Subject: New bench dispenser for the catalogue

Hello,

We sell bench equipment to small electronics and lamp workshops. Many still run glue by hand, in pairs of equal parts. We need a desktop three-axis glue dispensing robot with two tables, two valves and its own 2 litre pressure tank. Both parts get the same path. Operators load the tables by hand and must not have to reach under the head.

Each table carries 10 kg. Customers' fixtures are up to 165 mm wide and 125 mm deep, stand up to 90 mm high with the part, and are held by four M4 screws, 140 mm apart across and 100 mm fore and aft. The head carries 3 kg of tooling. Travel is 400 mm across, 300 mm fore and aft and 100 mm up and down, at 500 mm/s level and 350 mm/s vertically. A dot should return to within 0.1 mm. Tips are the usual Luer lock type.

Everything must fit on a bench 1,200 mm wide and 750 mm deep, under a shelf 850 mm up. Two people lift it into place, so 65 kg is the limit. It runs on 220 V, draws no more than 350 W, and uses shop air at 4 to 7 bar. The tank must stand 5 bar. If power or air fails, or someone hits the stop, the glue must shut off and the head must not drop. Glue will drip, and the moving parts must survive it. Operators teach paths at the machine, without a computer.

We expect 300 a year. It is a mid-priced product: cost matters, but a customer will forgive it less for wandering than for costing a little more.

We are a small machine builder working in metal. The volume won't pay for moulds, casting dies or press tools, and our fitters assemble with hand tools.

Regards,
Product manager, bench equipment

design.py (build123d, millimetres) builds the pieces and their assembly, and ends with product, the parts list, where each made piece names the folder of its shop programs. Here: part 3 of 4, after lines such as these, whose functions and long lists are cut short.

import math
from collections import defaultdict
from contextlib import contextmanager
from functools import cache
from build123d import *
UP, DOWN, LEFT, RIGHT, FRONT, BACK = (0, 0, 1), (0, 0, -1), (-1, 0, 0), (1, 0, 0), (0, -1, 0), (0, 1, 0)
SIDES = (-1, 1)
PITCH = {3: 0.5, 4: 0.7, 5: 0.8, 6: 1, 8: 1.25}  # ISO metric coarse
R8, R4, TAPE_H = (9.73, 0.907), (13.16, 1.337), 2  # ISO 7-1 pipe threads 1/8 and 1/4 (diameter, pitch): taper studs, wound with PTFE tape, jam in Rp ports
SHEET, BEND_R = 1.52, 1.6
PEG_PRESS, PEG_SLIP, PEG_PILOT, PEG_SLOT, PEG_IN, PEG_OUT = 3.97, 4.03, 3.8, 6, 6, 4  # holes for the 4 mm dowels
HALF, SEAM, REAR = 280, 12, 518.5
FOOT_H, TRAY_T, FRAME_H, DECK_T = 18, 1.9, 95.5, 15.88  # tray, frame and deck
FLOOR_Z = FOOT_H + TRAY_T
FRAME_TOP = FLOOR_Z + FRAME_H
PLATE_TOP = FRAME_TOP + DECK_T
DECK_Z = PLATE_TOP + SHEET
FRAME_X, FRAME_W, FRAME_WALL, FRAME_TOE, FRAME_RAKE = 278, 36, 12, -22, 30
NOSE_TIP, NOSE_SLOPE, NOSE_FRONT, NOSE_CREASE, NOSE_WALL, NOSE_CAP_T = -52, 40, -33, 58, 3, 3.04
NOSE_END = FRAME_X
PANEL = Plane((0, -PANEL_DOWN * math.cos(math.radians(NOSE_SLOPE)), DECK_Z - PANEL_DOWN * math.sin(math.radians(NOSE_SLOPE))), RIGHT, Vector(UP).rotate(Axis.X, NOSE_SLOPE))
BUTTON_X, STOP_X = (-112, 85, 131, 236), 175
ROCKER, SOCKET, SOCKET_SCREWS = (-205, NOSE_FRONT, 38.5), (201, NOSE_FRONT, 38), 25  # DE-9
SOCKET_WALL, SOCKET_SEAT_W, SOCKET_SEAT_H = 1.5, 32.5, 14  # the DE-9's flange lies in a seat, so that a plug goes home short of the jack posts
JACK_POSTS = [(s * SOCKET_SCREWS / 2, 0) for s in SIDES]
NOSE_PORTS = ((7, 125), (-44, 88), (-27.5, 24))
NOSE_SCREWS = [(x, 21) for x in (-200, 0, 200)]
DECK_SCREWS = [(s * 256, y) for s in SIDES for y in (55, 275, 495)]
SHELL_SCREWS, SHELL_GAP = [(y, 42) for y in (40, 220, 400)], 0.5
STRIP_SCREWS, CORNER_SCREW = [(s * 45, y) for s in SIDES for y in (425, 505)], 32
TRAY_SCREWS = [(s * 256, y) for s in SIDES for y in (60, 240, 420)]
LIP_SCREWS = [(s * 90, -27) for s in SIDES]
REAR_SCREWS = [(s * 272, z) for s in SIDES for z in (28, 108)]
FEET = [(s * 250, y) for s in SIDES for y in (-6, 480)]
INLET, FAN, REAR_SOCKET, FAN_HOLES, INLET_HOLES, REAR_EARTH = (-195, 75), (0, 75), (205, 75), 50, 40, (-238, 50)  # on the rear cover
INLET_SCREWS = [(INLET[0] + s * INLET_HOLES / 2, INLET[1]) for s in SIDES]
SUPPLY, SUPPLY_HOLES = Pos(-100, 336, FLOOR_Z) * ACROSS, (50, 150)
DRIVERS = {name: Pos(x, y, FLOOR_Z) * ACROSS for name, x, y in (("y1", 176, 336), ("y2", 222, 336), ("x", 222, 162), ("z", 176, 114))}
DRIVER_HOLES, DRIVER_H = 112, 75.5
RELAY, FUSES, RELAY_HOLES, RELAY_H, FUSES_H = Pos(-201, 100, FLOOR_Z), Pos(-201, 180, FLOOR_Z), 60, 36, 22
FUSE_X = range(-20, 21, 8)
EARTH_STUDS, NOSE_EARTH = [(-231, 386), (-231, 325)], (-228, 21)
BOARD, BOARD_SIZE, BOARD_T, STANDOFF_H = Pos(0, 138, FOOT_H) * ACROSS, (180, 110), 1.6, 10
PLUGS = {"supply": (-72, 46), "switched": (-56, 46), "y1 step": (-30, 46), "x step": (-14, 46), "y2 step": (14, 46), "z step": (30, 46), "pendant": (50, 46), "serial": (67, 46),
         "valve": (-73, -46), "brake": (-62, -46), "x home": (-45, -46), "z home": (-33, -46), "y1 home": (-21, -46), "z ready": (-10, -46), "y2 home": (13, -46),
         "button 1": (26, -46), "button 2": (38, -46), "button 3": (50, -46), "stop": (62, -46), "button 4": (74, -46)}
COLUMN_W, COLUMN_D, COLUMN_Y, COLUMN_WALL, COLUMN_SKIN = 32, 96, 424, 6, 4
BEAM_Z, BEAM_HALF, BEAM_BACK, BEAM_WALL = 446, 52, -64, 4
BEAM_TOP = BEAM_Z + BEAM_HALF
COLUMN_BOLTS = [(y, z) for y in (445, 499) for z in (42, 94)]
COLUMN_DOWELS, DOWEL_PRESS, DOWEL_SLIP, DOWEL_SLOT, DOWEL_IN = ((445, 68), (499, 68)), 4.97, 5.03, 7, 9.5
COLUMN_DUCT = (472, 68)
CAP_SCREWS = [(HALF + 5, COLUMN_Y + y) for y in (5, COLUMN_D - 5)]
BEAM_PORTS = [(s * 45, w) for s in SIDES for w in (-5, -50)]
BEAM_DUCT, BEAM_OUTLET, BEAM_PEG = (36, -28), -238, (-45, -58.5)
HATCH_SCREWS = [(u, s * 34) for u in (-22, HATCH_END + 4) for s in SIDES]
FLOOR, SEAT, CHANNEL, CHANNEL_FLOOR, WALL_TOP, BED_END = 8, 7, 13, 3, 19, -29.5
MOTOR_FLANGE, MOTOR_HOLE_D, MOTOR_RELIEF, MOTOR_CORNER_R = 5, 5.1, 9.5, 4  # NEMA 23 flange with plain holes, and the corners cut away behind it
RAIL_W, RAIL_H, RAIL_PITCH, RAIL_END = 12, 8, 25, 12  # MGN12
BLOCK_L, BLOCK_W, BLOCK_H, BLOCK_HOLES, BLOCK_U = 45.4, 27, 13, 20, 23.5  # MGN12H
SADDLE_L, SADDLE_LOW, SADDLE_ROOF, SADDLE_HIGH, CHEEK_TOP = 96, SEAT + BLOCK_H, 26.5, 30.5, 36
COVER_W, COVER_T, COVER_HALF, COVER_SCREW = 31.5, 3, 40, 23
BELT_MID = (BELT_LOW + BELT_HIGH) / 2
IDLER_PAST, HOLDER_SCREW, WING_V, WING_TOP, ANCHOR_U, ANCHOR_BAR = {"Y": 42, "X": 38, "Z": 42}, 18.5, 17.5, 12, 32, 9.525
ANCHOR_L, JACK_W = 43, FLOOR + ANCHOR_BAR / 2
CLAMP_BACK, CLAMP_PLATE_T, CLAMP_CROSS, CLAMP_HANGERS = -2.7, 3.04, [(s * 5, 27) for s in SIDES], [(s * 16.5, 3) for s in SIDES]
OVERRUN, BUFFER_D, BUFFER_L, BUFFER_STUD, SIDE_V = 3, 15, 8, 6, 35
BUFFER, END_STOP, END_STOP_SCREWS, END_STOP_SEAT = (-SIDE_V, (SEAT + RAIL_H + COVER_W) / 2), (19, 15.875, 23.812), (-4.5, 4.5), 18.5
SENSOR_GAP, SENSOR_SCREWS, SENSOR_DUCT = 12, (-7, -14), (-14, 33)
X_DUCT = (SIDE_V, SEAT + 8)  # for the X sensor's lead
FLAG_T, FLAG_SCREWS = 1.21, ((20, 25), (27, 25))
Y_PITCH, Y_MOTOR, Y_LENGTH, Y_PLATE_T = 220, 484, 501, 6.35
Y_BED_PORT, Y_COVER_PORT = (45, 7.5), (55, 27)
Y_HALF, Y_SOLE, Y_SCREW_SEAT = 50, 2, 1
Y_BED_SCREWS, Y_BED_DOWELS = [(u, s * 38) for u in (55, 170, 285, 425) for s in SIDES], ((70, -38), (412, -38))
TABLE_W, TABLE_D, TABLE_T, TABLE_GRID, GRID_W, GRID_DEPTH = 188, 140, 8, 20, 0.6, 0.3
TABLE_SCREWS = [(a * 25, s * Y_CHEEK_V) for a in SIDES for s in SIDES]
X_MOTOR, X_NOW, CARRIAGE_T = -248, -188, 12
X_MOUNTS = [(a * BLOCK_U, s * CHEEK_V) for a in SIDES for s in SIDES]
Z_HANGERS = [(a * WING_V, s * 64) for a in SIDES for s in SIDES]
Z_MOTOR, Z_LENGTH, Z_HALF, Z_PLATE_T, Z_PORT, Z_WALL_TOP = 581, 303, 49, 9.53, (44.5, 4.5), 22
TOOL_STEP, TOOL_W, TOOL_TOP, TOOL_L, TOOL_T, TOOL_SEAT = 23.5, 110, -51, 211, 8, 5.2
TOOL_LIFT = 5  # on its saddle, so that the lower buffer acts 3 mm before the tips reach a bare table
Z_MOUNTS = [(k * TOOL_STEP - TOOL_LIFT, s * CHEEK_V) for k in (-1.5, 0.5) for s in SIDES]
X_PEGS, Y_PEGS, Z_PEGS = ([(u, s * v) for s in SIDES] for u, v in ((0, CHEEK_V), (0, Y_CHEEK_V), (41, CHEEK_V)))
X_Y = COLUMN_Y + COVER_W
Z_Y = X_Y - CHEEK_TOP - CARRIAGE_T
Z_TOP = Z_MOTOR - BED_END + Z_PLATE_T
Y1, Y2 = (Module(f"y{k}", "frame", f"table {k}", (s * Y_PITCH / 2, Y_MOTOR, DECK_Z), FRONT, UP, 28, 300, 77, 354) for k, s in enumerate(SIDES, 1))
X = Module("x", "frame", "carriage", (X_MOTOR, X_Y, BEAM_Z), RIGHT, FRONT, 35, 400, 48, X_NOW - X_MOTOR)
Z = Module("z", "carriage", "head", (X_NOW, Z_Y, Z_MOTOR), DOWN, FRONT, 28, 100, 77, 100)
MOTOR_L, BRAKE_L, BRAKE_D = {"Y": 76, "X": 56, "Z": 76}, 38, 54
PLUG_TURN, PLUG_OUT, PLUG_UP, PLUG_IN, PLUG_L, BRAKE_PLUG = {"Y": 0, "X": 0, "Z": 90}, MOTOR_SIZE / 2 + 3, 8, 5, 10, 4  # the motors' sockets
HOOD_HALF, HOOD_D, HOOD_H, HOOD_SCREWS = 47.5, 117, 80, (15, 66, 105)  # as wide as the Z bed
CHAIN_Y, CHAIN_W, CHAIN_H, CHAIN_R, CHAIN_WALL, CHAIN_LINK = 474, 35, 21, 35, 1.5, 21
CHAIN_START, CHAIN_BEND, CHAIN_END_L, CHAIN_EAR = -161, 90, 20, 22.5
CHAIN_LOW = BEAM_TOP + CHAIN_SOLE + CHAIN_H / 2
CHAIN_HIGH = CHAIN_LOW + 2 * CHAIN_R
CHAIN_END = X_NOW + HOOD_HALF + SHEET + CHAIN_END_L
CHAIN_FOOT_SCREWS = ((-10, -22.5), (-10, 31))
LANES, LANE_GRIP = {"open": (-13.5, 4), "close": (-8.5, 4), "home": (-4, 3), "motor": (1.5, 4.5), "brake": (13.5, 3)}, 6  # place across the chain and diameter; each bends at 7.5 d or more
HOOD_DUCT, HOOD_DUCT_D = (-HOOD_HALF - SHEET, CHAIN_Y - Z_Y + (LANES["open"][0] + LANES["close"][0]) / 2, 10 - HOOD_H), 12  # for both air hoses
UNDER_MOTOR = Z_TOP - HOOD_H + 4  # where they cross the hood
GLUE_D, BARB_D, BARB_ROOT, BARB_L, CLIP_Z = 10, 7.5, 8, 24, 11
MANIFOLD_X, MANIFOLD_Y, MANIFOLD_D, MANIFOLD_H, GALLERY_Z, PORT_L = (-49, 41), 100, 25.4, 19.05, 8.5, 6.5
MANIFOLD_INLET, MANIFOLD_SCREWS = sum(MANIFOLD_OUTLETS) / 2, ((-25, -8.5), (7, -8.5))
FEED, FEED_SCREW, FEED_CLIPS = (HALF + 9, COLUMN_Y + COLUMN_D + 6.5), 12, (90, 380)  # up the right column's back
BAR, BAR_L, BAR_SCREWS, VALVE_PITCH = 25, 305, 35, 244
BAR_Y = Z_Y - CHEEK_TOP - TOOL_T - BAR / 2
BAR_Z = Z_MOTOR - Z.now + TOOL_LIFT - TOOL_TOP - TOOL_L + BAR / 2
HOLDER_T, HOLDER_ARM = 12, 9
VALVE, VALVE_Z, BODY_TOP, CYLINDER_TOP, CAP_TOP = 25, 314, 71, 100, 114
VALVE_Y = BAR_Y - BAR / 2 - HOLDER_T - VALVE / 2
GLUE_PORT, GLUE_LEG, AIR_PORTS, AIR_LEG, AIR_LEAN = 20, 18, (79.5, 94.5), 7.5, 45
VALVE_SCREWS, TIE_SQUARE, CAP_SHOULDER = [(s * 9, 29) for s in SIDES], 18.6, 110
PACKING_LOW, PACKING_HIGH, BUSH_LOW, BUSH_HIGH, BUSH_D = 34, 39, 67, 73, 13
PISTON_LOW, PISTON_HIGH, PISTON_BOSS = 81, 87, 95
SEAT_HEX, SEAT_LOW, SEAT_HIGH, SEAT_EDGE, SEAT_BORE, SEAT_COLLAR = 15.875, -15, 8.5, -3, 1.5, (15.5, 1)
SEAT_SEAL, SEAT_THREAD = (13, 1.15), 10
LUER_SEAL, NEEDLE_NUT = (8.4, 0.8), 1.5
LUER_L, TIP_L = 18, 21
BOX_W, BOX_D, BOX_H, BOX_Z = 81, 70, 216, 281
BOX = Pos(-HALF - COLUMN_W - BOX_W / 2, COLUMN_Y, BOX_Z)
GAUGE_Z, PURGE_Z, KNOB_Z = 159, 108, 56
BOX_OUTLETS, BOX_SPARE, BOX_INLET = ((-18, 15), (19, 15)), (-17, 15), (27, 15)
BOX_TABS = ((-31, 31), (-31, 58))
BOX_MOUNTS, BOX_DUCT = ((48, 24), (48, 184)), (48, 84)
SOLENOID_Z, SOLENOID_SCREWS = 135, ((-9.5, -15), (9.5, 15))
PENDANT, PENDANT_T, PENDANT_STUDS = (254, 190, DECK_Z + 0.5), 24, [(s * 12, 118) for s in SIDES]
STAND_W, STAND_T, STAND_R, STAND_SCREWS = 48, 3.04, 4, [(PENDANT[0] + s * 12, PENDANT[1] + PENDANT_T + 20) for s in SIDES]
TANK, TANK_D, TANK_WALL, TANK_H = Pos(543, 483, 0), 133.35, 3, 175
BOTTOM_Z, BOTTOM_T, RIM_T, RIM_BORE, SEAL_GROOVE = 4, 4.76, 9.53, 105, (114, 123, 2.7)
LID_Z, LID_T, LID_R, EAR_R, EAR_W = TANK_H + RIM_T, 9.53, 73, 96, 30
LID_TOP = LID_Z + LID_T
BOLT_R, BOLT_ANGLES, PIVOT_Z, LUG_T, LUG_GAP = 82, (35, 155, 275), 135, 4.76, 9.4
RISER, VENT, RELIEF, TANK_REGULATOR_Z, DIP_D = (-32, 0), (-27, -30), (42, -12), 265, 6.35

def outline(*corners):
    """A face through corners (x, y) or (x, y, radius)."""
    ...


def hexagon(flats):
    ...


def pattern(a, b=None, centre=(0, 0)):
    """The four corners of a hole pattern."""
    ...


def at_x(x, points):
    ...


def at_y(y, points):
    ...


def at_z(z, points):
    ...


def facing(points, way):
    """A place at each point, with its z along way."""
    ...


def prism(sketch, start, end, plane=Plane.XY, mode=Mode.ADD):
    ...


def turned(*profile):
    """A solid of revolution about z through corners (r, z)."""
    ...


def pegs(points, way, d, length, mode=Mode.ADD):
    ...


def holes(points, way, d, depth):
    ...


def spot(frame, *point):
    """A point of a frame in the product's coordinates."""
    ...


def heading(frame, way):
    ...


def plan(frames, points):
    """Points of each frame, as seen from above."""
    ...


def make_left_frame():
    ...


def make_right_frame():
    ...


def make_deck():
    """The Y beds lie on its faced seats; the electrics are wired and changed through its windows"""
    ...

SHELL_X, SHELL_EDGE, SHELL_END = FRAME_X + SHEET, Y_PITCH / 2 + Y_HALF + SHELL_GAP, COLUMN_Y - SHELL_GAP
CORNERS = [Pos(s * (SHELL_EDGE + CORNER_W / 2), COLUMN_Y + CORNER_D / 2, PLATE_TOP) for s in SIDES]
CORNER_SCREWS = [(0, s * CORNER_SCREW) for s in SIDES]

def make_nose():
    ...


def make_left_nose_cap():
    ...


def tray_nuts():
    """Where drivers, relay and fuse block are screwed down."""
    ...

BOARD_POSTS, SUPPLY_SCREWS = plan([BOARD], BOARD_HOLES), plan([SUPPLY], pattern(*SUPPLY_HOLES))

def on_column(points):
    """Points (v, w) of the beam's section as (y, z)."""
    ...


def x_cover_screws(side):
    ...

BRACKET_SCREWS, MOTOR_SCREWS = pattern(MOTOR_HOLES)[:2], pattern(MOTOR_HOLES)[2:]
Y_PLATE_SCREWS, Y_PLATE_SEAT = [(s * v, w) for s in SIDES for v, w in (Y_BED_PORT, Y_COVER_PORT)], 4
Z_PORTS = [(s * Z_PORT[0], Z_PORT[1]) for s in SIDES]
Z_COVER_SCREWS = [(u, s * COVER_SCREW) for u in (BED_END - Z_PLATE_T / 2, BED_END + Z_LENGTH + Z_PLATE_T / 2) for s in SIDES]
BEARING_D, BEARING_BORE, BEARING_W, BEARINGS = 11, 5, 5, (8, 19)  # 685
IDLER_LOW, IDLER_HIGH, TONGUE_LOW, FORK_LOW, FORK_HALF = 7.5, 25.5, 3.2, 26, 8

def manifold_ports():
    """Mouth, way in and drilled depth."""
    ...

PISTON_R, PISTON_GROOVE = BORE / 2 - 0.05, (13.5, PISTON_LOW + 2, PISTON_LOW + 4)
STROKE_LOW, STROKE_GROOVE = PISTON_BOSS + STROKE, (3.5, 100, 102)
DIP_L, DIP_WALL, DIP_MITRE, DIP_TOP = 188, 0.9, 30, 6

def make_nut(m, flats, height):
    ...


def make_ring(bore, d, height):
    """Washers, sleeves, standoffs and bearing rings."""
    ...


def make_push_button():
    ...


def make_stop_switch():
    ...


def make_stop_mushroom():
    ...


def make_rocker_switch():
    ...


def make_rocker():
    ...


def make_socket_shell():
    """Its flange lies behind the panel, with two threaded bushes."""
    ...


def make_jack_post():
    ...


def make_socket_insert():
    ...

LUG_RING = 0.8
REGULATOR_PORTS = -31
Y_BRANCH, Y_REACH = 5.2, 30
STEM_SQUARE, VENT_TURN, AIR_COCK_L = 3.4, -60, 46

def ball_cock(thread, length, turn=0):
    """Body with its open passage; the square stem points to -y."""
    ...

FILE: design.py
def make_vent_cock():
    with BuildPart() as part:
        add(ball_cock(R8[0], 44, VENT_TURN))
        pegs([(0, 0, 13)], UP, 7, 8)  # its ball, shut
    return part.part


@cache
def make_cock_lever(length):
    with BuildPart() as part:
        prism(outline((4, -3, 2), (4, 3, 2), (-8, 3), (-9, 6), (-length, 5.5, 5), (-length, -5.5, 5), (-9, -6), (-8, -3)), 0, 3)
        Box(STEM_SQUARE, STEM_SQUARE, 6, mode=Mode.SUBTRACT)
    return part.part


def make_relief_valve():
    with BuildPart() as part:
        turned((0, -7), (R8[0] / 2, -7), (R8[0] / 2, TAPE_H), (6, TAPE_H), (6, 32), (7, 32), (7, 37), (3, 40), (2, 47), (0, 47))
        prism(hexagon(14), TAPE_H, 8)
        holes([(0, 0, -7)], UP, 5, 14)
    return part.part


SWING_L = 80


@cache
def make_swing_bolt():
    """DIN 444"""
    with BuildPart() as part:
        pegs([(0, -4.5, 0)], BACK, 18, 9)
        pegs([(0, 0, 0)], UP, 8, SWING_L)
        holes([(0, -4.5, 0)], BACK, 8.1, 9)
    return part.part


@cache
def make_eye_nut():
    """DIN 582"""
    with BuildPart() as part:
        with Locations((0, 0, 24)):
            Torus(16, 3.8, rotation=(90, 0, 0))
        turned((0, 0), (13, 0), (13, 2.5), (9.5, 5), (9, 12.5), (0, 12.5))
        holes([(0, 0, 0)], UP, 8, 16)
    return part.part


# Order of assembly. Each call places copies of a piece on a body and adds their step

seats, bodies, joins, steps = defaultdict(list), defaultdict(list, frame=[]), [], [[]]


def seat(name, place, body):
    seats[name].append(place)
    bodies[body].append(f"{name}-{len(seats[name])}")
    return bodies[body][-1]


def step(copies, way, travel, then=None, **how):
    move = {"path": [list(Vector(way) * travel), list(then)]} if then else {"from": list(way), "travel": travel}
    steps[-1].append({"put": copies, **(how or move)})


def fit(name, places, body="frame", way=None, travel=150, to=None, **how):
    """The copies come in along way, or along their own z. to: a copy and the join that holds them to it."""
    places = places if isinstance(places, list) else [places]
    copies = [seat(name, place, body) for place in places]
    step(copies, way or heading(places[0], UP), travel, **how)
    joins.extend([copy, *to] for copy in copies if to)
    return copies[0]


def fit_unit(way, *parts, travel=150, **how):
    """The parts (name, place, body) of one bought unit."""
    copies = [seat(*part) for part in parts]
    step(copies, way, travel, **how)
    return copies


def screws(name, points, way, body="frame", frame=Location(), **how):
    """way: where the heads look, in the frame."""
    return fit(name, [frame * place for place in facing(points, way)], body, **how)


@contextmanager
def group(name, way, travel=200, then=None):
    """Built aside, then brought in as one."""
    steps.append([])
    yield
    built = steps.pop()
    steps[-1].append({"group": name, "steps": built})
    step(["@" + name], way, travel, then)


FRONT_PORT, REAR_PORT = facing([Vector(SOCKET) + (0, SOCKET_WALL, 0)], FRONT) + facing(at_y(REAR, [REAR_SOCKET]), BACK)
EARTHS = dict(zip(("inlet", "star", "rear cover", "nose"),
                  facing(at_z(FLOOR_Z, EARTH_STUDS), UP) + facing(at_y(REAR, [REAR_EARTH]), FRONT) + facing(at_z(FRAME_TOP - 6, [NOSE_EARTH]), DOWN)))


def fit_socket(place, wall):
    fit_unit(heading(place, DOWN), ("Socket shell", place, "frame"), ("Socket insert", place, "frame"))
    screws("Jack post", at_z(wall, JACK_POSTS), UP, frame=place)


def fit_earth(name, wall, sheet):
    place = EARTHS[name]
    fit("Earth stud", place * Pos(0, 0, -wall), way=heading(place, DOWN), to=(sheet, "press"))
    fit("Earth lug", place)
    fit("Earth nut", place * Pos(0, 0, LUG_RING))


def plug_seat(m, depth=None):
    """The frame of a motor's plug, or of one that lies so far behind its flange."""
    return m.frame * Rot(0, 0, PLUG_TURN[m.kind]) * Pos(0, 0, -(depth or MOTOR_L[m.kind] - PLUG_UP))


BRAKE_SEAT = plug_seat(Z, MOTOR_L["Z"] + BRAKE_PLUG)


def fit_plug(name, place, body, socket, then):
    fit(name, place, body, heading(place, RIGHT), PLUG_IN + 0.5, (socket, "press"), then=Vector(then) * 80)


def fit_tape(place, body="frame", size="1/8"):
    fit("Thread tape" if size == "1/8" else "Wide thread tape", place, body)


def fit_union(place, body, name="Glue union", size="1/8"):
    """A taped barb, with its hose and clip."""
    fit_tape(place, body, size)
    union = fit(name, place, body)
    end = fit("Glue hose end", place, body, to=(union, "press"))
    fit("Hose clip", place, body, to=(end, "clamp"))
    return union


def fit_base():
    fit("Deck", Location())
    fit("Left frame", Location(), way=DOWN)
    fit("Right frame", Location(), way=DOWN)
    screws("Flat screw M6x25", at_z(PLATE_TOP, DECK_SCREWS), UP)
    with group("nose", FRONT):
        fit("Nose", Location())
        buttons, stop = [PANEL.location * Pos(x, 0, 0) for x in BUTTON_X], PANEL.location * Pos(STOP_X, 0, 0)
        fit("Push button", buttons)
        fit("Button nut", [place * Pos(0, 0, -NOSE_WALL - 3) for place in buttons], way=-PANEL.z_dir)
        fit_unit(PANEL.z_dir, ("Emergency stop switch", stop, "frame"), ("Stop mushroom", stop, "frame"))
        fit("Stop nut", stop * Pos(0, 0, -NOSE_WALL - 5), way=-PANEL.z_dir)
        rocker = facing([ROCKER], FRONT)[0]
        fit_unit(FRONT, ("Mains switch", rocker, "frame"), ("Rocker", rocker, "frame"))
        joins.append(["Mains switch-1", "Nose-1", "snap"])
        fit_socket(FRONT_PORT, SOCKET_WALL)
        fit("Earth lug", EARTHS["nose"])
        fit("Button screw M4x6", EARTHS["nose"] * Pos(0, 0, LUG_RING))
        for s, name in zip(SIDES, ("Left nose cap", "Right nose cap")):
            fit(name, Pos(s * (NOSE_END + NOSE_CAP_T / 2), 0, 0), way=(s, 0, 0))
            screws("Flat screw M3x8", at_x(s * (NOSE_END + NOSE_CAP_T), NOSE_PORTS), (s, 0, 0))
    screws("Flat screw M4x25", at_z(PLATE_TOP, NOSE_SCREWS), UP)


def fit_covers():
    """They go on once the base is wired."""
    for s, name, corner in zip(SIDES, ("Left shell", "Right shell"), CORNERS):
        fit("Corner cover", corner, way=FRONT, travel=110, then=(s * 150, 0, 0))
        fit(name, Location(), way=(s, 0, 0))
        screws("Button screw M4x10", at_x(s * SHELL_X, SHELL_SCREWS), (s, 0, 0))
    fit("Middle cover", Location(), travel=4, then=(0, 550, 0))
    screws("Button screw M4x8", at_z(DECK_Z, STRIP_SCREWS + plan(CORNERS, CORNER_SCREWS)), UP)

def fit_drive(m, bed):
    """Guides, motor, belt, sensor, buffers and saddle on one bed."""
    at, out, rotor, idler = m.frame, heading(m.frame, UP), m.name + " rotor", m.name + " idler"
    bed = fit(bed, at, m.fixed)
    if m is not X:
        fit("Bed grommet", at * Pos(*SENSOR_DUCT, SEAT), m.fixed, to=(bed, "press"))
    fit(m.kind + " rail", [at * Pos(m.middle, s * m.gauge, SEAT) for s in SIDES], m.fixed)
    screws("Cap screw M3x10", at_z(SEAT + RAIL_H - 4.5, m.rail_screws), UP, m.fixed, at)
    with group(m.name + " motor", -out):
        brake = [("Z brake", plug_seat(Z, MOTOR_L["Z"]), m.fixed)] if m is Z else []
        m.motor = fit_unit(out, (m.kind + " motor", at * Rot(0, 0, PLUG_TURN[m.kind]), m.fixed), (m.kind + " rotor", at, rotor), *brake)[:2]
        m.pulley = fit("Pulley", at, rotor)
        screws("Set screw M3x4 with thread lock", [(7.5, 0, BELT_MID)], RIGHT, rotor, at)
        screws("Set screw M3x4 with thread lock", [(0, 8, BELT_MID)], BACK, rotor, at)
    screws("Cap screw M4x12 with thread lock", at_z(-MOTOR_FLANGE, MOTOR_SCREWS), DOWN, m.fixed, at)  # through the flange into the bed, 2 N m
    with group(m.name + " pulley bracket", out):
        bracket, outboard = fit("Pulley bracket", at, m.fixed), at * Pos(0, 0, FORK_LOW)
        inner, outer = fit_unit(out, ("Pulley bearing inner ring", outboard, rotor), ("Pulley bearing outer ring", outboard, m.fixed))
        joins.extend([[outer, bracket, "press"], [inner, m.motor[1], "glue"]])  # retaining compound on the shaft
    screws("Cap screw M4x20 with thread lock", at_z(-MOTOR_FLANGE, BRACKET_SCREWS), DOWN, m.fixed, at)  # through flange and bed into the bracket's foot, 2 N m
    for a in SIDES:
        fit(m.kind + " guide block", [m.saddle * Pos(a * BLOCK_U, s * m.gauge, SEAT) for s in SIDES], m.moving, heading(at, RIGHT), m.travel + 150)
    end = at * Pos(m.idler, 0, 0)
    with group(m.name + " tensioner", out):
        holder = fit("Idler holder", end, m.fixed)
        with group(idler, heading(at, LEFT)):
            m.roller = fit("Idler", end, idler)
            fit("Idler spacer", end * Pos(0, 0, BEARINGS[0] + BEARING_W), m.fixed)
            for w, way in zip(BEARINGS, (-out, out)):
                rings = fit_unit(way, ("Bearing inner ring", end * Pos(0, 0, w), m.fixed), ("Bearing outer ring", end * Pos(0, 0, w), idler))
                joins.append([rings[1], m.roller, "press"])
            fit("Idler shim", end * Pos(0, 0, SEAT), m.fixed, -out)
        fit("Idler pin", end, m.fixed, to=(holder, "press"))
    screws("Cap screw M4x10 with thread lock", [(HOLDER_SCREW, s * WING_V, WING_TOP) for s in SIDES], UP, m.fixed, end)
    fit("Anchor", end * Pos(ANCHOR_U, 0, JACK_W), m.fixed)
    screws("Cap screw M4x16", [(ANCHOR_U, s * WING_V, FLOOR + ANCHOR_BAR) for s in SIDES], UP, m.fixed, end)
    screws("Cap screw M4x20 with thread lock", [(ANCHOR_U + ANCHOR_BAR / 2, 0, JACK_W)], RIGHT, m.fixed, end)
    m.belt = fit(m.kind + " belt", at, m.fixed, in_place="wound")
    m.clamp = fit("Belt clamp", m.saddle, m.moving)
    fit("Clamp plate", m.saddle, m.moving)
    screws("Cap screw M3x16 with thread lock", at_y(CLAMP_BACK, CLAMP_CROSS), FRONT, m.moving, m.saddle)
    fit("Home switch", at * Pos(m.sensor, SIDE_V, SEAT), m.fixed)
    screws("Cap screw M3x8 with thread lock", [(m.sensor + u, SIDE_V, SEAT + 2) for u in SENSOR_SCREWS], UP, m.fixed, at)
    with group(m.name + " saddle", out):
        saddle = fit(m.kind + " saddle", m.saddle, m.moving)
        if m is not X:
            screws("Short dowel", at_z(CHEEK_TOP - PEG_IN, Z_PEGS if m is Z else Y_PEGS), UP, m.moving, m.saddle, to=(saddle, "press"))
        fit("Home flag", m.saddle * Pos(-SADDLE_L / 2, 0, 0), m.moving, heading(at, LEFT))
        screws("Button screw M3x6", at_x(-SADDLE_L / 2 - FLAG_T, FLAG_SCREWS), LEFT, m.moving, m.saddle)
        for s in SIDES:
            screws("Buffer", at_x(s * SADDLE_L / 2, [BUFFER]), (s, 0, 0), m.moving, m.saddle)
    screws("Cap screw M3x8 with thread lock", at_z(SADDLE_LOW + 5, m.block_screws), UP, m.moving, m.saddle)
    screws("Flat screw M3x10 with thread lock", at_z(SADDLE_HIGH, CLAMP_HANGERS), UP, m.moving, m.saddle)
    fit("End stop", [at * Pos(u, -SIDE_V, SEAT + END_STOP[2] / 2) for u in m.stops], m.fixed)
    screws("Cap screw M4x25", at_z(SEAT + END_STOP_SEAT, m.stop_screws), UP, m.fixed, at)


def fit_y_module(m):
    screws("Dowel", at_z(-Y_SOLE - DOWEL_IN, Y_BED_DOWELS), UP, frame=m.frame, to=("Deck-1", "press"))
    with group(m.name + " module", UP):
        fit_drive(m, "Y bed")
    screws("Cap screw M4x10 with thread lock", at_z(Y_SCREW_SEAT, Y_BED_SCREWS), UP, frame=m.frame)
    fit_plug("Motor plug", plug_seat(m), "frame", m.motor[0], DOWN)
    with group(m.name + " cover", UP):
        fit("Y cover", m.frame)
        plates = [m.frame * Plane((u, 0, 0), (0, s, 0), (s, 0, 0)).location for s, u in zip(SIDES, (BED_END, BED_END + Y_LENGTH))]
        port = lambda v, w: [(s * v, w, Y_PLATE_T - Y_PLATE_SEAT) for s in SIDES]
        for plate in plates:
            fit("Y end plate", plate)
            screws("Cap screw M4x10 with thread lock", port(*Y_COVER_PORT), UP, frame=plate)
    for plate in plates:
        screws("Cap screw M4x10 with thread lock", port(*Y_BED_PORT), UP, frame=plate)
    fit("Table", m.saddle * Pos(0, 0, CHEEK_TOP), m.moving)
    screws("Cap screw M5x12 with thread lock", at_z(CHEEK_TOP + TABLE_T - TOOL_SEAT, TABLE_SCREWS), UP, m.moving, m.saddle)


def fit_column(s, name):
    outward, wall = (s, 0, 0), s * (HALF + COLUMN_WALL)
    screws("Dowel", at_x(s * (FRAME_X - DOWEL_IN), COLUMN_DOWELS), outward, to=(name + " frame-1", "press"))
    fit(name + " column", Location(), way=outward)
    screws("Cap screw M8x20 with thread lock", at_x(wall, COLUMN_BOLTS), outward)  # 14 N m, which is 130 MPa under each head
    if s < 0:
        screws("Column grommet", at_x(FRAME_WALL - FRAME_X, [COLUMN_DUCT]), RIGHT, travel=55, then=(0, 0, -100), to=("Left frame-1", "press"))
        for grommet, ducts in (("Lead grommet", [X_DUCT]), ("Beam grommet", [BEAM_DUCT])):
            screws(grommet, at_x(wall, on_column(ducts)), outward, travel=10, then=(0, 0, 100), to=("Left column-1", "press"))
    fit("Column cap", Pos(s * HALF, COLUMN_Y + COLUMN_D / 2, BEAM_TOP) * Rot(0, 0, 90 - 90 * s))
    screws("Button screw M3x6", [(s * x, y, BEAM_TOP + SHEET) for x, y in CAP_SCREWS], UP)


def fit_bridge():
    fit_column(-1, "Left")
    with group("beam", RIGHT, 10, (0, 0, 200)):
        fit_drive(X, "Beam")
        fit("Beam grommet", Pos(BEAM_OUTLET, X_Y - BEAM_DUCT[1], BEAM_TOP), to=("Beam-1", "press"))
        for s in SIDES:
            screws("Short dowel", at_x(s * (HALF - PEG_IN), on_column([BEAM_PEG])), (s, 0, 0), to=("Beam-1", "press"))
    screws("Cap screw M6x16", at_x(-HALF - COLUMN_WALL, on_column(BEAM_PORTS)), LEFT)
    fit_column(1, "Right")
    screws("Cap screw M6x16", at_x(HALF + COLUMN_WALL, on_column(BEAM_PORTS)), RIGHT)
    fit_plug("Motor plug", plug_seat(X), "frame", X.motor[0], BACK)
    fit("Motor hatch", X.frame * Pos(0, 0, BEAM_BACK - SHEET), way=BACK)
    screws("Button screw M3x6", at_z(BEAM_BACK - SHEET, HATCH_SCREWS), DOWN, frame=X.frame)
    fit("X cover", X.frame * Pos(-X_MOTOR, 0, COVER_W))
    screws("Flat screw M3x8", at_y(COLUMN_Y - COVER_T, x_cover_screws(-1) + x_cover_screws(1)), FRONT)
    with group("carriage plate", FRONT):
        plate = fit("Carriage plate", X.saddle * Pos(0, 0, CHEEK_TOP), "carriage")
        screws("Long dowel", at_z(CHEEK_TOP - PEG_OUT, X_PEGS), UP, "carriage", X.saddle, to=(plate, "press"))
    screws("Cap screw M5x16 with thread lock", at_z(CHEEK_TOP + CARRIAGE_T - TOOL_SEAT, X_MOUNTS), UP, "carriage", X.saddle)


HOOD = Pos(X_NOW, Z_Y, Z_TOP)
MANIFOLD = HOOD * Pos(0, MANIFOLD_Y, 0)
GALLERY_MOUTH, GLUE_INLET, *GLUE_OUTLETS = [MANIFOLD * facing([point], tuple(-Vector(way)))[0] for point, way, _ in manifold_ports()]


def hood_screws(side):
    screws("Button screw M3x6", [(side * (HOOD_HALF + SHEET), y, -Z_PLATE_T / 2) for y in HOOD_SCREWS], (side, 0, 0), "carriage", HOOD)


def fit_z_unit():
    with group("z unit", FRONT):
        fit_drive(Z, "Z bed")
        for s, u, name in ((-1, BED_END, "Z top plate"), (1, BED_END + Z_LENGTH, "Z bottom plate")):
            plate = Z.frame * Plane((u, 0, 0), (0, s, 0), (s, 0, 0)).location
            fit(name, plate, "carriage")
            screws("Flat screw M3x16", at_z(Z_PLATE_T, Z_PORTS), UP, "carriage", plate)
        fit("Z cover", Z.frame * Pos(0, 0, COVER_W), "carriage")
        screws("Flat screw M3x8", at_z(COVER_W + COVER_T, Z_COVER_SCREWS), UP, "carriage", Z.frame)
    screws("Cap screw M5x20 with thread lock", at_z(CHEEK_TOP, Z_HANGERS), DOWN, "carriage", X.saddle)
    with group("hood side", RIGHT):
        side = fit("Hood side", HOOD, "carriage")
        screws("Clinch nut M3", [(X_NOW + HOOD_HALF, CHAIN_Y + s * CHAIN_EAR, CHAIN_HIGH) for s in SIDES], LEFT, "carriage", to=(side, "press"))
    hood_screws(1)
    fit_plug("Motor plug", plug_seat(Z), "carriage", Z.motor[0], RIGHT)
    fit_plug("Brake plug", BRAKE_SEAT, "carriage", "Z brake-1", RIGHT)
    hood = fit("Motor hood", HOOD, "carriage", BACK)
    hood_screws(-1)
    screws("Hood grommet", [HOOD_DUCT], LEFT, "carriage", HOOD, to=(hood, "press"))
    with group("manifold", UP):
        fit("Glue manifold", MANIFOLD, "carriage")
        fit_tape(GALLERY_MOUTH, "carriage")
        fit("Pipe plug", GALLERY_MOUTH, "carriage")
        for port in (GLUE_INLET, *GLUE_OUTLETS):
            fit_union(port * Rot(0, 0, 90), "carriage")
    screws("Cap screw M3x25", at_z(MANIFOLD_H, MANIFOLD_SCREWS), UP, "carriage", MANIFOLD)


def fit_chain():
    """Gives the copies that roll between the beam and the carriage."""
    foot, flange = Pos(CHAIN_START, CHAIN_Y, CHAIN_LOW), Pos(CHAIN_END, CHAIN_Y, CHAIN_HIGH)
    ends = fit("Chain foot", foot, way=BACK), fit("Chain flange", flange, "carriage", RIGHT)
    screws("Cap screw M3x8 with thread lock", at_z(-CHAIN_H / 2, CHAIN_FOOT_SCREWS), UP, frame=foot, travel=30, then=(0, 100, 0))
    screws("Button screw M3x6", [(3 - CHAIN_END_L, s * CHAIN_EAR, 0) for s in SIDES], RIGHT, "carriage", flange)
    chain = fit("Drag chain", Pos(0, CHAIN_Y, 0), "carriage", RIGHT, 500)
    lines = [fit({4: "Chain air hose", 4.5: "Chain cable", 3: "Thin chain cable"}[d], Pos(0, CHAIN_Y + y, 0), "carriage", in_place="threaded") for y, d in LANES.values()]
    joins.extend([copy, end, "snap" if copy == chain else "press"] for copy in (chain, *lines) for end in ends)  # cable ties hold the lines in the combs
    return [chain, *lines]


VALVES = [Pos(X_NOW + s * VALVE_PITCH / 2, VALVE_Y, VALVE_Z) for s in SIDES]
GLUE_UNIONS = [at * Pos(0, -VALVE / 2 - GLUE_LEG, GLUE_PORT + 23) for at in VALVES]
TIES = [Pos(X_NOW + x, 210, z) * Rot(0, lean, 0) for x, z, lean in ((-106, 556, 20), (113, 514, -12))]


def air_elbows(k):
    """On valve k; the lower one leans inward past the upper."""
    return [VALVES[k] * facing([(0, -VALVE / 2, z)], FRONT)[0] * Rot(0, 0, lean) for z, lean in zip(AIR_PORTS, (SIDES[k] * AIR_LEAN, 0))]


def fit_valve(k):
    at, name, needle = VALVES[k], f"valve {k + 1}", f"needle {k + 1}"
    with group(name, FRONT):
        fit("Valve body", at, "head")
        fit("Seat seal", at * Pos(0, 0, SEAT_SEAL[1] / 2), "head", DOWN)
        fit("Valve seat", at, "head", DOWN)
        for piece in ("Packing", "Packing nut", "Guide bush"):
            fit(piece, at, "head")
        fit("Rod seal", at * Pos(0, 0, BUSH_HIGH + 0.75), "head")
        fit("Valve cylinder", at, "head")
        with group(needle, UP):
            fit("Needle", at, needle)
            fit("Needle nut", at * Pos(0, 0, PISTON_LOW - NEEDLE_NUT), needle)
            fit("Piston", at, needle)
            fit("Piston seal", at * Pos(0, 0, sum(PISTON_GROOVE[1:]) / 2), needle)
        fit("Valve spring", at * Pos(0, 0, PISTON_HIGH), "head")
        fit("Cap seal", at * Pos(0, 0, CYLINDER_TOP - 0.6), "head")
        fit("Valve cap", at, "head")
        with group(name + " stroke screw", UP):
            fit("Stroke screw", at, "head")
            fit("Lock nut", at * Pos(0, 0, CAP_TOP), "head", DOWN)
            fit("Rod seal", at * Pos(0, 0, sum(STROKE_GROOVE[1:]) / 2), "head", DOWN)
        screws("Cap screw M3x45", at_z(CAP_SHOULDER, pattern(TIE_SQUARE)), UP, "head", at)
        fit("Outlet seal", at * Pos(0, 0, SEAT_LOW + LUER_SEAL[1] / 2), "head", DOWN)
        fit("Luer adapter", at * Pos(0, 0, SEAT_LOW), "head", DOWN)
        fit("Dispensing tip", at * Pos(0, 0, SEAT_LOW - LUER_L), "head", DOWN)
    screws("Cap screw M4x35", at_y(-VALVE / 2, VALVE_SCREWS), FRONT, "head", at)
    port = at * facing([(0, -VALVE / 2, GLUE_PORT)], FRONT)[0]
    fit_tape(port, "head")
    fit("Glue elbow", port, "head")
    fit_union(GLUE_UNIONS[k], "head")
    for elbow in air_elbows(k):
        fit("Air elbow", elbow, "head")


Y_FITTINGS = [Plane((X_NOW + x, y, z), (3, 0, -2), (2, -3.5, 3)).location for x, y, z in ((-26, 412, 685), (-18, 424, 697))]


def fit_head():
    bar, lip = Pos(X_NOW, BAR_Y, BAR_Z), BAR / 2 - 2
    with group("tooling", FRONT):
        fit("Crossbar", bar, "head")
        for s in SIDES:
            fit("T-nut", [bar * place for place in facing([(s * BAR_SCREWS, lip, 0)], BACK) + facing([(s * VALVE_PITCH / 2, 0, lip)], UP)], "head", (s, 0, 0))
        fit("Tool plate", Z.saddle * Pos(-TOOL_LIFT, 0, CHEEK_TOP), "head", BACK)
        screws("Cap screw M5x10 with thread lock", [(s * BAR_SCREWS, BAR / 2 + TOOL_T - TOOL_SEAT, 0) for s in SIDES], BACK, "head", bar)
        fit("Valve clamp", [bar * Pos(s * VALVE_PITCH / 2, 0, 0) for s in SIDES], "head")
        screws("Cap screw M5x16 with thread lock", [(s * VALVE_PITCH / 2, 0, BAR / 2 + HOLDER_ARM) for s in SIDES], UP, "head", bar)
        for k in range(2):
            fit_valve(k)
    screws("Cap screw M5x12 with thread lock", at_z(CHEEK_TOP + TOOL_T - TOOL_SEAT, Z_MOUNTS), UP, "head", Z.saddle)
    for at in Y_FITTINGS:
        rings = [Rot(180, 0, 0), *[Pos(s * Y_BRANCH, 0, Y_REACH) for s in SIDES]]
        fitting, *rings = fit_unit(UP, ("Y fitting", at, "carriage"), *[("Y fitting ring", at * ring, "carriage") for ring in rings])
        joins.extend([ring, fitting, "press"] for ring in rings)  # the rings come snapped into the fitting
    fit("Cable tie", TIES, "head", in_place="tied")


def fit_gauge(name, place):
    fit_unit(FRONT, (name, place, "frame"), ("Gauge dial", place, "frame"), ("Gauge pointer", place * Rot(0, 0, 225), "frame"))


def fit_air_box():
    on_face = lambda y, z: BOX * facing([(0, y, z)], FRONT)[0]
    with group("air case", LEFT):
        case = fit("Air box case", BOX)
        screws("Clinch nut M3", [(x, BOX_D, SOLENOID_Z + z) for x, z in SOLENOID_SCREWS], BACK, frame=BOX, to=(case, "press"))
        for z, way in ((2 * SHEET, UP), (BOX_H - 2 * SHEET, DOWN)):
            screws("Clinch nut M3", at_z(z, BOX_TABS), way, frame=BOX, travel=20, then=(0, -100, 0), to=(case, "press"))
    screws("Button screw M4x6", at_x(BOX_W / 2 - SHEET, BOX_MOUNTS), LEFT, frame=BOX, travel=20, then=(0, -100, 0))
    screws("Air box grommet", at_x(BOX_W / 2 - SHEET, [BOX_DUCT]), LEFT, frame=BOX, travel=20, then=(0, -100, 0), to=(case, "press"))
    fit("Solenoid valve", on_face(BOX_D - SHEET, SOLENOID_Z))
    screws("Cap screw M3x20", at_z(16, SOLENOID_SCREWS), UP, frame=on_face(BOX_D - SHEET, SOLENOID_Z))
    with group("air panel", FRONT):
        fit("Air box panel", BOX)
        for points, z, way in ((BOX_OUTLETS, BOX_H, UP), ([BOX_SPARE], 0, DOWN)):
            for place in facing(at_z(z, points), way):  # the ring comes snapped into the fitting
                joins.append([*fit_unit(way, ("Bulkhead ring", BOX * place * Pos(0, 0, 11), "frame"), ("Bulkhead fitting", BOX * place, "frame")), "press"])
        screws("Air inlet plug", at_z(0, [BOX_INLET]), DOWN, frame=BOX)
        screws("Panel nut M12", at_z(BOX_H - SHEET, BOX_OUTLETS), DOWN, frame=BOX, travel=25, then=(0, 80, 0))
        screws("Panel nut M12", at_z(SHEET, [BOX_SPARE, BOX_INLET]), UP, frame=BOX, travel=25, then=(0, 80, 0))
        fit("Purge button", on_face(0, PURGE_Z))
        screws("Panel nut M12", [(0, SHEET, PURGE_Z)], BACK, frame=BOX)
        fit_gauge("Panel gauge", on_face(0, GAUGE_Z))
        screws("Gauge ring nut", [(0, SHEET, GAUGE_Z)], BACK, frame=BOX)
        fit("Air regulator", on_face(SHEET, KNOB_Z), way=BACK)
        fit("Regulator ring nut", on_face(0, KNOB_Z))
    screws("Button screw M3x5", at_z(BOX_H, BOX_TABS), UP, frame=BOX)
    screws("Button screw M3x5", at_z(0, BOX_TABS), DOWN, frame=BOX)


BOARD_Z = FOOT_H + STANDOFF_H


def fit_electrics():
    with group("tray", DOWN):
        fit("Tray", Location())
        pressed = ("Tray-1", "press")
        screws("Clinch nut M4", at_z(FOOT_H, tray_nuts()), DOWN, to=pressed)
        fit("Standoff", [Pos(x, y, FOOT_H) for x, y in BOARD_POSTS], way=DOWN, to=pressed)
        for stud in ("inlet", "star"):
            fit_earth(stud, TRAY_T, "Tray-1")
        fit("Power supply", SUPPLY)
        screws("Supply screw", at_z(FOOT_H, SUPPLY_SCREWS), DOWN)  # 0.7 N m
        fit("Stepper driver", list(DRIVERS.values()))
        fit("Stop relay", RELAY)
        fit("Fuse block", FUSES)
        screws("Button screw M4x8", at_z(FLOOR_Z + 4, tray_nuts()), UP)
        fit("Controller board", BOARD * Pos(0, 0, STANDOFF_H))
        screws("Button screw M3x6", at_z(BOARD_Z + BOARD_T, BOARD_POSTS), UP)
    screws("Button screw M4x10", at_z(FOOT_H, TRAY_SCREWS), DOWN)
    screws("Button screw M3x6", at_z(FOOT_H, LIP_SCREWS), DOWN)
    fit("Foot", [Pos(x, y, 0) for x, y in FEET], way=DOWN)
    back = REAR + SHEET
    with group("rear cover", BACK):
        fit("Rear cover", Location())
        screws("Clinch nut M3", at_y(REAR, INLET_SCREWS), FRONT, to=("Rear cover-1", "press"))
        fit_earth("rear cover", SHEET, "Rear cover-1")
        screws("Mains inlet", at_y(back, [INLET]), BACK)
        screws("Button screw M3x6", at_y(back + 3, INLET_SCREWS), BACK)
        screws("Fan", at_y(REAR, [FAN]), FRONT)
        screws("Button screw M4x10", at_y(back, pattern(FAN_HOLES, centre=FAN)), BACK)
        fit_socket(REAR_PORT, SHEET)
    screws("Button screw M4x10", at_y(back, REAR_SCREWS), BACK)


def fit_pendant():
    fit("Pendant stand", Location())
    screws("Button screw M4x10", at_z(DECK_Z + STAND_T, STAND_SCREWS), UP)
    place = facing([PENDANT], FRONT)[0]
    fit_unit(UP, *[(name, place, "frame") for name in ("Pendant", "Pendant screen", "Pendant keypad")])
    joins.append(["Pendant-1", "Pendant stand-1", "rests"])
    fit("Pendant plug", REAR_PORT)


def fit_tank():
    bolts = [TANK * Rot(0, 0, angle) * Pos(BOLT_R, 0, PIVOT_Z) for angle in BOLT_ANGLES]
    on_lid = lambda point: TANK * Pos(*point, LID_TOP)
    with group("tank", RIGHT):
        fit("Tank shell", TANK)
        welded = ("Tank shell-1", "weld")
        fit("Tank bottom", TANK * Pos(0, 0, BOTTOM_Z), way=DOWN, to=welded)
        fit("Tank rim", TANK * Pos(0, 0, TANK_H), to=welded)
        for at in bolts:
            fit("Tank lug", [at * place for place in facing([(0, s * (LUG_GAP + LUG_T) / 2, 0) for s in SIDES], FRONT)], way=heading(at, RIGHT), to=welded)
        for at in bolts:
            fit("Swing bolt", at, way=heading(at, RIGHT))
            screws("Pivot bolt", [(0, LUG_GAP / 2 + LUG_T, 0)], BACK, frame=at)
            screws("Pivot nut", [(0, -LUG_GAP / 2 - LUG_T, 0)], FRONT, frame=at)
        fit("Lid seal", TANK * Pos(0, 0, LID_Z - SEAL_GROOVE[2] / 2))
        with group("tank lid", UP, 250):
            fit("Tank lid", TANK * Pos(0, 0, LID_Z))
            outlet = fit_union(on_lid((0, 0)), "frame", "Outlet union", "1/4")
            fit("Dip tube", on_lid((0, 0)) * Pos(0, 0, DIP_TOP - DIP_L), way=DOWN, travel=250, to=(outlet, "crimp"))  # the union's ferrule bites it
            for port, size in ((RELIEF, "1/8"), (VENT, "1/8"), (RISER, "1/4")):
                fit_tape(on_lid(port), size=size)
            fit("Relief valve", on_lid(RELIEF))
            vent = on_lid(VENT) * Rot(0, 0, -70)
            fit_unit(UP, ("Vent cock", vent, "frame"), ("Vent lever", vent * facing([(0, -12, 17)], FRONT)[0] * Rot(0, 0, VENT_TURN), "frame"))
            fit("Riser nipple", on_lid(RISER))
        fit("Eye nut", [at * Pos(0, 0, LID_TOP - PIVOT_Z) for at in bolts])
        middle = TANK * Pos(*RISER, TANK_REGULATOR_Z)
        neck = middle * Plane((REGULATOR_PORTS, 0, 0), FRONT, LEFT).location
        fit("Tank regulator", neck, way=UP)
        fit("Regulator ring nut", neck)
        fit_gauge("Tank gauge", middle * facing([(0, -36, 0)], FRONT)[0])
        cock = middle * Pos(0, 0, 18)
        fit_tape(cock, size="1/4")
        fit_unit(UP, ("Air cock", cock, "frame"), ("Air cock lever", cock * facing([(0, -12, 17)], FRONT)[0], "frame"), ("Air cock ring", cock * Pos(0, 0, AIR_COCK_L), "frame"))
        joins.append(["Air cock ring-1", "Air cock-1", "press"])  # the ring comes snapped into the cock
    fit("P-clip", [Pos(*FEED, z) for z in FEED_CLIPS], way=BACK)
    screws("Button screw M4x8", [(FEED[0] + FEED_SCREW, COLUMN_Y + COLUMN_D + 2, z) for z in FEED_CLIPS], BACK)


# Cables and hoses

def run(d, finish, *corners, body="frame", frame=Location()):
    """Laid straight from corner to corner, with bends of 3.5 d."""
    points = [spot(frame, *c) for c in corners]
    ways = [(b - a).normalized() for a, b in zip(points, points[1:])]
    through = [(points[0], ways[0])]
    for k, (before, after) in enumerate(zip(ways, ways[1:]), 1):
        room = [(points[k] - points[j]).length * (0.95 if j in (0, len(ways)) else 0.49) for j in (k - 1, k + 1)]
        cut = min(3.5 * d * math.tan(math.radians(before.get_angle(after)) / 2) + 1, *room)
        through += [(points[k] - before * cut, before), (points[k] + after * cut, after)]
    return {"d": d, "finish": finish, "through": [[body, list(p), list(way)] for p, way in [*through, (points[-1], ways[-1])]]}


def hop(d, height, start, end, *via):
    """Corners between two terminals (point, way out) inside the base, at a height, by way of points (x, y) or (x, y, z)."""
    (a, out), (b, back) = [(Vector(point), Vector(way)) for point, way in (start, end)]
    first, last = [Vector(p.X, p.Y, height) if abs(way.Z) == 1 else p + way * 5 * d for p, way in ((a, out), (b, back))]
    if not via and min(abs(first.X - last.X), abs(first.Y - last.Y)) > 9 * d:
        via = [(last.X, first.Y) if back.Y else (first.X, last.Y)]
    return [a, first, *[Vector(*(*p, height)[:3]) for p in via], last, b]


def hose(d, first, last, *points):
    """Hangs free through points (body, point); first and last: its headings at the ends."""
    spots = [Vector(p) for _, p in points]
    ways = [Vector(first), *[(b - a).normalized() + (c - b).normalized() for a, b, c in zip(spots, spots[1:], spots[2:])], Vector(last)]
    return {"d": d, "finish": HOSE, "through": [[body, list(p), list(way.normalized())] for (body, _), p, way in zip(points, spots, ways)]}


HOSE, BLACK, GREY, RED, BROWN, BLUE, GREEN = "#e6e6e4 plastic", "black rubber", "grey plastic", "red plastic", "brown plastic", "blue plastic", "green plastic"


def lane(name, moving):
    """Where a line leaves the chain."""
    return Vector((CHAIN_END if moving else CHAIN_START) - LANE_GRIP, CHAIN_Y + LANES[name][0], CHAIN_HIGH if moving else CHAIN_LOW)

def wiring():
    """The harness"""
    supply = lambda k: (spot(SUPPLY, 11 * (k - 4), -100, 18), UP)  # L, N, earth, three minus, three plus
    relay = lambda x, y: (spot(RELAY, x, y, RELAY_H), UP)
    fuse = lambda k: (spot(FUSES, FUSE_X[k], -9 - 1.5 * k, FUSES_H), UP)  # fan and stop loop, controller, four drivers
    bus = lambda x: (spot(FUSES, x, 14, FUSES_H), UP)
    driver = lambda name, x: (spot(DRIVERS[name], -x, 0, DRIVER_H), UP)
    plug = lambda name: (spot(BOARD, *PLUGS[name], STANDOFF_H + BOARD_T), UP)
    panel = lambda x, depth: (PANEL.from_local_coords((x, 0, -depth)), -PANEL.z_dir)
    inlet = lambda x: ((INLET[0] + x, REAR + SHEET - 45, INLET[1]), FRONT)
    rocker = lambda x, z: ((ROCKER[0] + x, NOSE_FRONT + 22, ROCKER[2] + z), BACK)
    earth = lambda name: (spot(EARTHS[name], 13, 0, 4.2), [round(c) for c in heading(EARTHS[name], UP)])
    plug_end = lambda place: spot(place, PLUG_OUT + PLUG_L, 0, 0)
    channel = lambda y: [(20 - FRAME_X, y), (20 - FRAME_X, 50)]  # mains wires keep to the left frame
    top = FRAME_TOP - 3.5
    inside = [(2.8, BROWN, 75, inlet(-8), rocker(-8, 5), *channel(410)), (2.8, BLUE, 71, inlet(0), rocker(-8, -5), *channel(400)), (2.8, GREEN, 75, inlet(8), earth("inlet")),
              (2.8, BROWN, 66, supply(0), rocker(8, 5), *channel(380)), (2.8, BLUE, 62, supply(1), rocker(8, -5), *channel(369)),
              (2.8, GREEN, 58, earth("star"), supply(2)), (2.8, GREEN, REAR_EARTH[1], earth("star"), earth("rear cover")), (2.8, GREEN, 80, earth("star"), earth("nose"), *channel(300)),
              (6, RED, 92, supply(6), relay(-12, 9)), (6, RED, 68, supply(8), bus(-16)), (6, RED, 80, relay(12, 9), bus(8)),
              (6, BLACK, 72, supply(4), bus(-4), (-184, 304)), (2, BLACK, 70, relay(20, -9), bus(20), (-171, 150)),
              (4, RED, 64, fuse(1), plug("supply"), (-120, 160), (0, 210)), (3, BLACK, 86, fuse(0), ((FAN[0] - 26, REAR - 20, FAN[1] - 18), FRONT), (-140, 250), (FAN[0] - 26, 400)),
              (2, RED, 66, fuse(0), panel(STOP_X - 6, 42), (-150, 140), (-150, 36), (STOP_X - 6, 36)), (2, RED, 70, relay(-17, -9), panel(STOP_X - 2, 42), (-218, 40), (STOP_X - 2, 40)),
              (4, RED, 76, relay(-12, -9), plug("switched"), (-100, 91), (0, 194)),
              (3, GREY, 60, plug("stop"), panel(STOP_X + 4, 42), (90, 46), (STOP_X + 4, 46)), (3, GREY, top - 4, plug("z ready"), driver("z", -12)),
              (4, GREY, 52, plug("serial"), (spot(FRONT_PORT, 0, 0, -9), BACK), (90, 40), (SOCKET[0], 40)),
              (4, GREY, REAR_SOCKET[1], plug("pendant"), (spot(REAR_PORT, 0, 0, -9), FRONT), (148, 88), (148, 420), (REAR_SOCKET[0], 440))]
    inside += [(3, GREY, 80 + 4 * k, plug(f"button {k}"), panel(x, 32), (x / 2, 62 - 4 * k), (x, 62 - 4 * k)) for k, x in enumerate(BUTTON_X, 1)]
    for k, m in enumerate((Y2, Y1, X, Z)):
        inside += [(4, RED, top, fuse(k + 2), driver(m.name, 10 + 5 * (k == 0)), (100, driver(m.name, 10 + 5 * (k == 0))[0].Y)), (4, GREY, top - 2, plug(m.name + " step"), driver(m.name, -32 + 5 * (k == 0)))]
    cables = [run(d, finish, *hop(d, *route)) for d, finish, *route in inside]

    sensor_lead = lambda m: [spot(m.frame, u, v, SEAT + 8) for u, v in ((m.sensor - 3, SIDE_V), SENSOR_DUCT)]
    motor_d = LANES["motor"][1]
    for m in (Y1, Y2):
        end = plug_end(plug_seat(m))
        cables.append(run(motor_d, BLACK, *hop(motor_d, top, driver(m.name, 34 if m is Y1 else 42), (end, FRONT), (end.X, 378))))
        start, duct = sensor_lead(m)
        cables.append(run(3, GREY, start, *hop(3, 84, (duct, DOWN), plug(m.name + " home"), (duct.X, 240))))

    def up_column(d, start, dy, dz, y, z):
        """From a terminal through the duct and up the left column to y, z."""
        x, low, (at, _) = -HALF - COLUMN_W + COLUMN_SKIN + 4.5, (COLUMN_DUCT[0] + dy, COLUMN_DUCT[1] + dz), start
        height, turn = top if at.Z > low[1] else low[1], (-150 - dy, low[0], low[1] - 24)
        return [at, (at.X, at.Y, height), (turn[0], 300, height), (turn[0], 420, turn[2] + 18), turn, (-214, *turn[1:]), (-250, *low), (x, *low), (x, y, z)]

    (sensor_y, sensor_z), (duct_y, duct_z) = on_column([X_DUCT, BEAM_DUCT])
    end = plug_end(plug_seat(X))
    over_motor = [(end.X + 20, duct_y + 2, duct_z - 4.7), end + (20, 0, 0), end]
    cables.append(run(motor_d, BLACK, *up_column(motor_d, driver("x", 34), 6, -4, *over_motor[0][1:]), *over_motor))
    cables.append(run(3, GREY, *up_column(3, plug("x home"), -8, 0, sensor_y, sensor_z), sensor_lead(X)[0]))
    box_y, box_z = COLUMN_Y + BOX_DUCT[0], BOX_Z + BOX_DUCT[1]
    cables.append(run(3, BLACK, *up_column(3, plug("valve"), -2, -7, box_y + 2, box_z), spot(BOX, 32, 50, BOX_DUCT[1]), spot(BOX, 10, 58, 88)))
    cables.append(run(2, BLACK, (0, 20, PURGE_Z), (0, 30, PURGE_Z), (0, 42, 92), (0, BOX_D - SHEET - 17.5, 92), frame=BOX))
    for name, finish, start, dy, dz in (("motor", BLACK, driver("z", 34), 0, 1), ("brake", BLACK, plug("brake"), 4.5, 5), ("home", GREY, plug("z home"), -4.5, 6)):
        d, rise = LANES[name][1], [(BEAM_OUTLET - 12, duct_y + dy, duct_z), (BEAM_OUTLET + 13, duct_y + dy, CHAIN_LOW)]
        cables.append(run(d, finish, *up_column(d, start, dy, dz, duct_y + dy, duct_z), *rise, lane(name, False) - (24, 0, 0), lane(name, False)))
    for name, place in (("motor", plug_seat(Z)), ("brake", BRAKE_SEAT)):
        cables.append(run(LANES[name][1], BLACK, lane(name, True), plug_end(place), body="carriage"))
    end, (switch, duct) = lane("home", True), sensor_lead(Z)
    cables.append(run(3, GREY, end, (duct.X, end.Y, end.Z), (duct.X, Z_Y + 25, duct.Z), duct, switch, body="carriage"))
    x, y, z = PENDANT
    cables.append(run(4.5, BLACK, (x + 28, y + PENDANT_T, z + 25), (x + 28, y + 60, z + 25), (HALF + 14, y + 90, z + 10), (HALF + 14, y + 130, 3), (HALF + 44, COLUMN_Y - 20, 3),
                      (HALF + 44, REAR + 70, 3), (REAR_SOCKET[0], REAR + 70, REAR_SOCKET[1]), spot(REAR_PORT, 0, 0, 38)))
    return cables


def piping():
    port, back = SHEET - REGULATOR_PORTS, BOX_D - SHEET - 9
    in_box = [((*BOX_INLET, 16), (*BOX_INLET, 92), (0, port, 92), (0, port, KNOB_Z + 18)),
              ((0, port, KNOB_Z - 18), (0, port, 20), (0, 62, 20), (0, 62, 50), (-30, back, 80), (-30, back, SOLENOID_Z), (-13.5, back, SOLENOID_Z)),
              ((18, port, KNOB_Z), (33, port, KNOB_Z), (33, port, 88), (18, 45, 125), (0, 46, GAUGE_Z), (0, 30, GAUGE_Z)),
              ((-18, port, KNOB_Z), (-35, port, KNOB_Z), (-33, 18, 36), (*BOX_SPARE, 27), (*BOX_SPARE, 16))]
    in_box += [((s * 6, back, SOLENOID_Z + 30), (s * 6, back, SOLENOID_Z + 39), (*outlet, BOX_H - 25), (*outlet, BOX_H - 16)) for s, outlet in zip(SIDES, BOX_OUTLETS)]
    hoses = [run(4, HOSE, *corners, frame=BOX) for corners in in_box]
    fixed = lambda *points: [("frame", p) for p in points]
    riding = lambda body, *points: [(body, (X_NOW + x, y, z)) for x, y, z in points]
    air_arches = ([(-14, 335, 698), (-47, 255, 640), (-82, 212, 594)], [(22, 335, 702), (51, 255, 651), (82, 210, 590)])
    air_drops = ((-115, 240, 482), (112, 240, 466))
    tied = lambda k, x, y: [("head", spot(TIES[k], x, y, z)) for z in (6, 0, -6)]
    for j, (name, outlet, fitting) in enumerate(zip(("open", "close"), BOX_OUTLETS, Y_FITTINGS)):
        start, low, high = spot(BOX, *outlet, BOX_H + 13), lane(name, False), lane(name, True)
        arch = [(-350, 444, 541), (-313, 455, 548)] if j == 0 else [(-320, 446, 535), (-294, 459, 544)]
        hoses.append(hose(4, UP, RIGHT, *fixed(start, *arch, (-260, low.Y, 534), (-212, low.Y, CHAIN_LOW + 3), low - (18, 0, 0), low)))
        under = run(4, HOSE, high, (X_NOW + 41, high.Y, high.Z), (X_NOW + 41, high.Y, UNDER_MOTOR), (X_NOW - 16, high.Y, UNDER_MOTOR), body="carriage")
        rise = hose(4, LEFT, heading(fitting, UP), *riding("carriage", (-HOOD_HALF, high.Y, Z_TOP + HOOD_DUCT[2]), (-78 + 7 * j, 460, 570), (-61 + 4 * j, 436, 630)), ("carriage", spot(fitting, 0, 0, -5)))
        pushed_in = lambda x, z: [["carriage", list(spot(fitting, x, 0, z)), list(heading(fitting, UP))]]
        hoses.append({**under, "through": under["through"] + rise["through"] + pushed_in(0, 13)})
        for k, s in enumerate(SIDES):
            elbow, apart = air_elbows(k)[j], lambda points: [(x - s * 4 * (1 - j), y + 4 * j, z + 4 * j) for x, y, z in points]
            past = [("head", spot(VALVES[k], -s * 17, -VALVE / 2 - AIR_LEG, 112))] if j == 0 else []
            branch = hose(4, heading(fitting, UP), heading(elbow, FRONT), ("carriage", spot(fitting, s * Y_BRANCH, 0, Y_REACH + 5)), *riding("carriage", *apart(air_arches[k])),
                          *tied(k, s * (4 * j - 2), -4.8), *riding("head", *apart([air_drops[k]])), *past, ("head", spot(elbow, 0, 13, AIR_LEG)))
            hoses.append({**branch, "through": pushed_in(s * Y_BRANCH, 17) + branch["through"]})
    glue_arches = ([(-50, 476, 692), (-66, 360, 664), (-86, 265, 620)], [(26, 476, 692), (52, 360, 666), (86, 255, 602)])
    glue_drops = ((-122, 228, 480), (121, 240, 452))
    for k, outlet in enumerate(GLUE_OUTLETS):
        hoses.append(hose(GLUE_D, UP, DOWN, ("carriage", spot(outlet, 0, 0, BARB_L)), *riding("carriage", *glue_arches[k]), *tied(k, 0, 2.2), *riding("head", glue_drops[k]),
                          ("head", spot(GLUE_UNIONS[k], 0, 0, BARB_L))))
    # The tank's hose is clipped to the right column, and hangs from there to the manifold in a free loop behind the beam
    (x, y, _), inlet, arch, floor = TANK.position, spot(GLUE_INLET, 0, 0, BARB_L), LID_TOP + BARB_L + 34, GLUE_D / 2 + 0.5
    feed = run(GLUE_D, HOSE, (x, y, LID_TOP + BARB_L), (x, y, arch), (x + 32, y + 102, arch), (x + 32, y + 102, floor), (FEED[0], y + 122, floor + 6), (*FEED, floor), (*FEED, BEAM_Z), (FEED[0] - 50, FEED[1] + 25, BEAM_Z))
    loop = [["carriage", list(inlet + (0, 50, -50)), UP], ["carriage", list(inlet), FRONT]]
    hoses.append({**feed, "through": feed["through"] + loop})
    return hoses


def made(material, finish, *names, **more):
    return {name: {"folder": name.lower().replace(" ", "_"), "material": material, "finish": finish, **more} for name in names}


def bought(what, material, finish, grams=None, *threads, **more):
    return {"bought": what, "material": material, "finish": finish, **({"grams": grams} if grams else {}), **({"threads": list(threads)} if threads else {}), **more}


def thread(male, d, pitch, start, end):
    """start and end: points, or heights on the z axis."""
    start, end = [list(p) if isinstance(p, tuple) else [0, 0, p] for p in (start, end)]
    return {"male": male, "d": d, "pitch": pitch, "from": start, "to": end}


def tapped_holes(m, points, start, end):
    return [thread(False, m, PITCH[m], (x, y, start), (x, y, end)) for x, y in points]


if __name__ == "__main__":
    fit_base()
    fit_y_module(Y1)
    fit_y_module(Y2)
    fit_bridge()
    fit_air_box()
    fit_z_unit()
    rolling = fit_chain()
    fit_head()
    fit_electrics()
    fit_covers()
    fit_pendant()
    fit_tank()

    assembly = Compound(children=[
        *[place * make_deck() for place in seats["Deck"]],  # Deck
        *[place * make_left_frame() for place in seats["Left frame"]],  # Left frame
        *[place * make_right_frame() for place in seats["Right frame"]],  # Right frame
        *[place * make_nose() for place in seats["Nose"]],  # Nose
        *[place * make_push_button() for place in seats["Push button"]],  # Push button
        *[place * make_nut(19, 22, 3) for place in seats["Button nut"]],  # Button nut
        *[place * make_stop_switch() for place in seats["Emergency stop switch"]],  # Emergency stop switch
        *[place * make_stop_mushroom() for place in seats["Stop mushroom"]],  # Stop mushroom
        *[place * make_ring(22, 28, 5) for place in seats["Stop nut"]],  # Stop nut
        *[place * make_rocker_switch() for place in seats["Mains switch"]],  # Mains switch
        *[place * make_rocker() for place in seats["Rocker"]],  # Rocker
        *[place * make_socket_shell() for place in seats["Socket shell"]],  # Socket shell
        *[place * make_socket_insert() for place in seats["Socket insert"]],  # Socket insert
        *[place * make_jack_post() for place in seats["Jack post"]],  # Jack post
        *[place * make_left_nose_cap() for place in seats["Left nose cap"]],  # Left nose cap
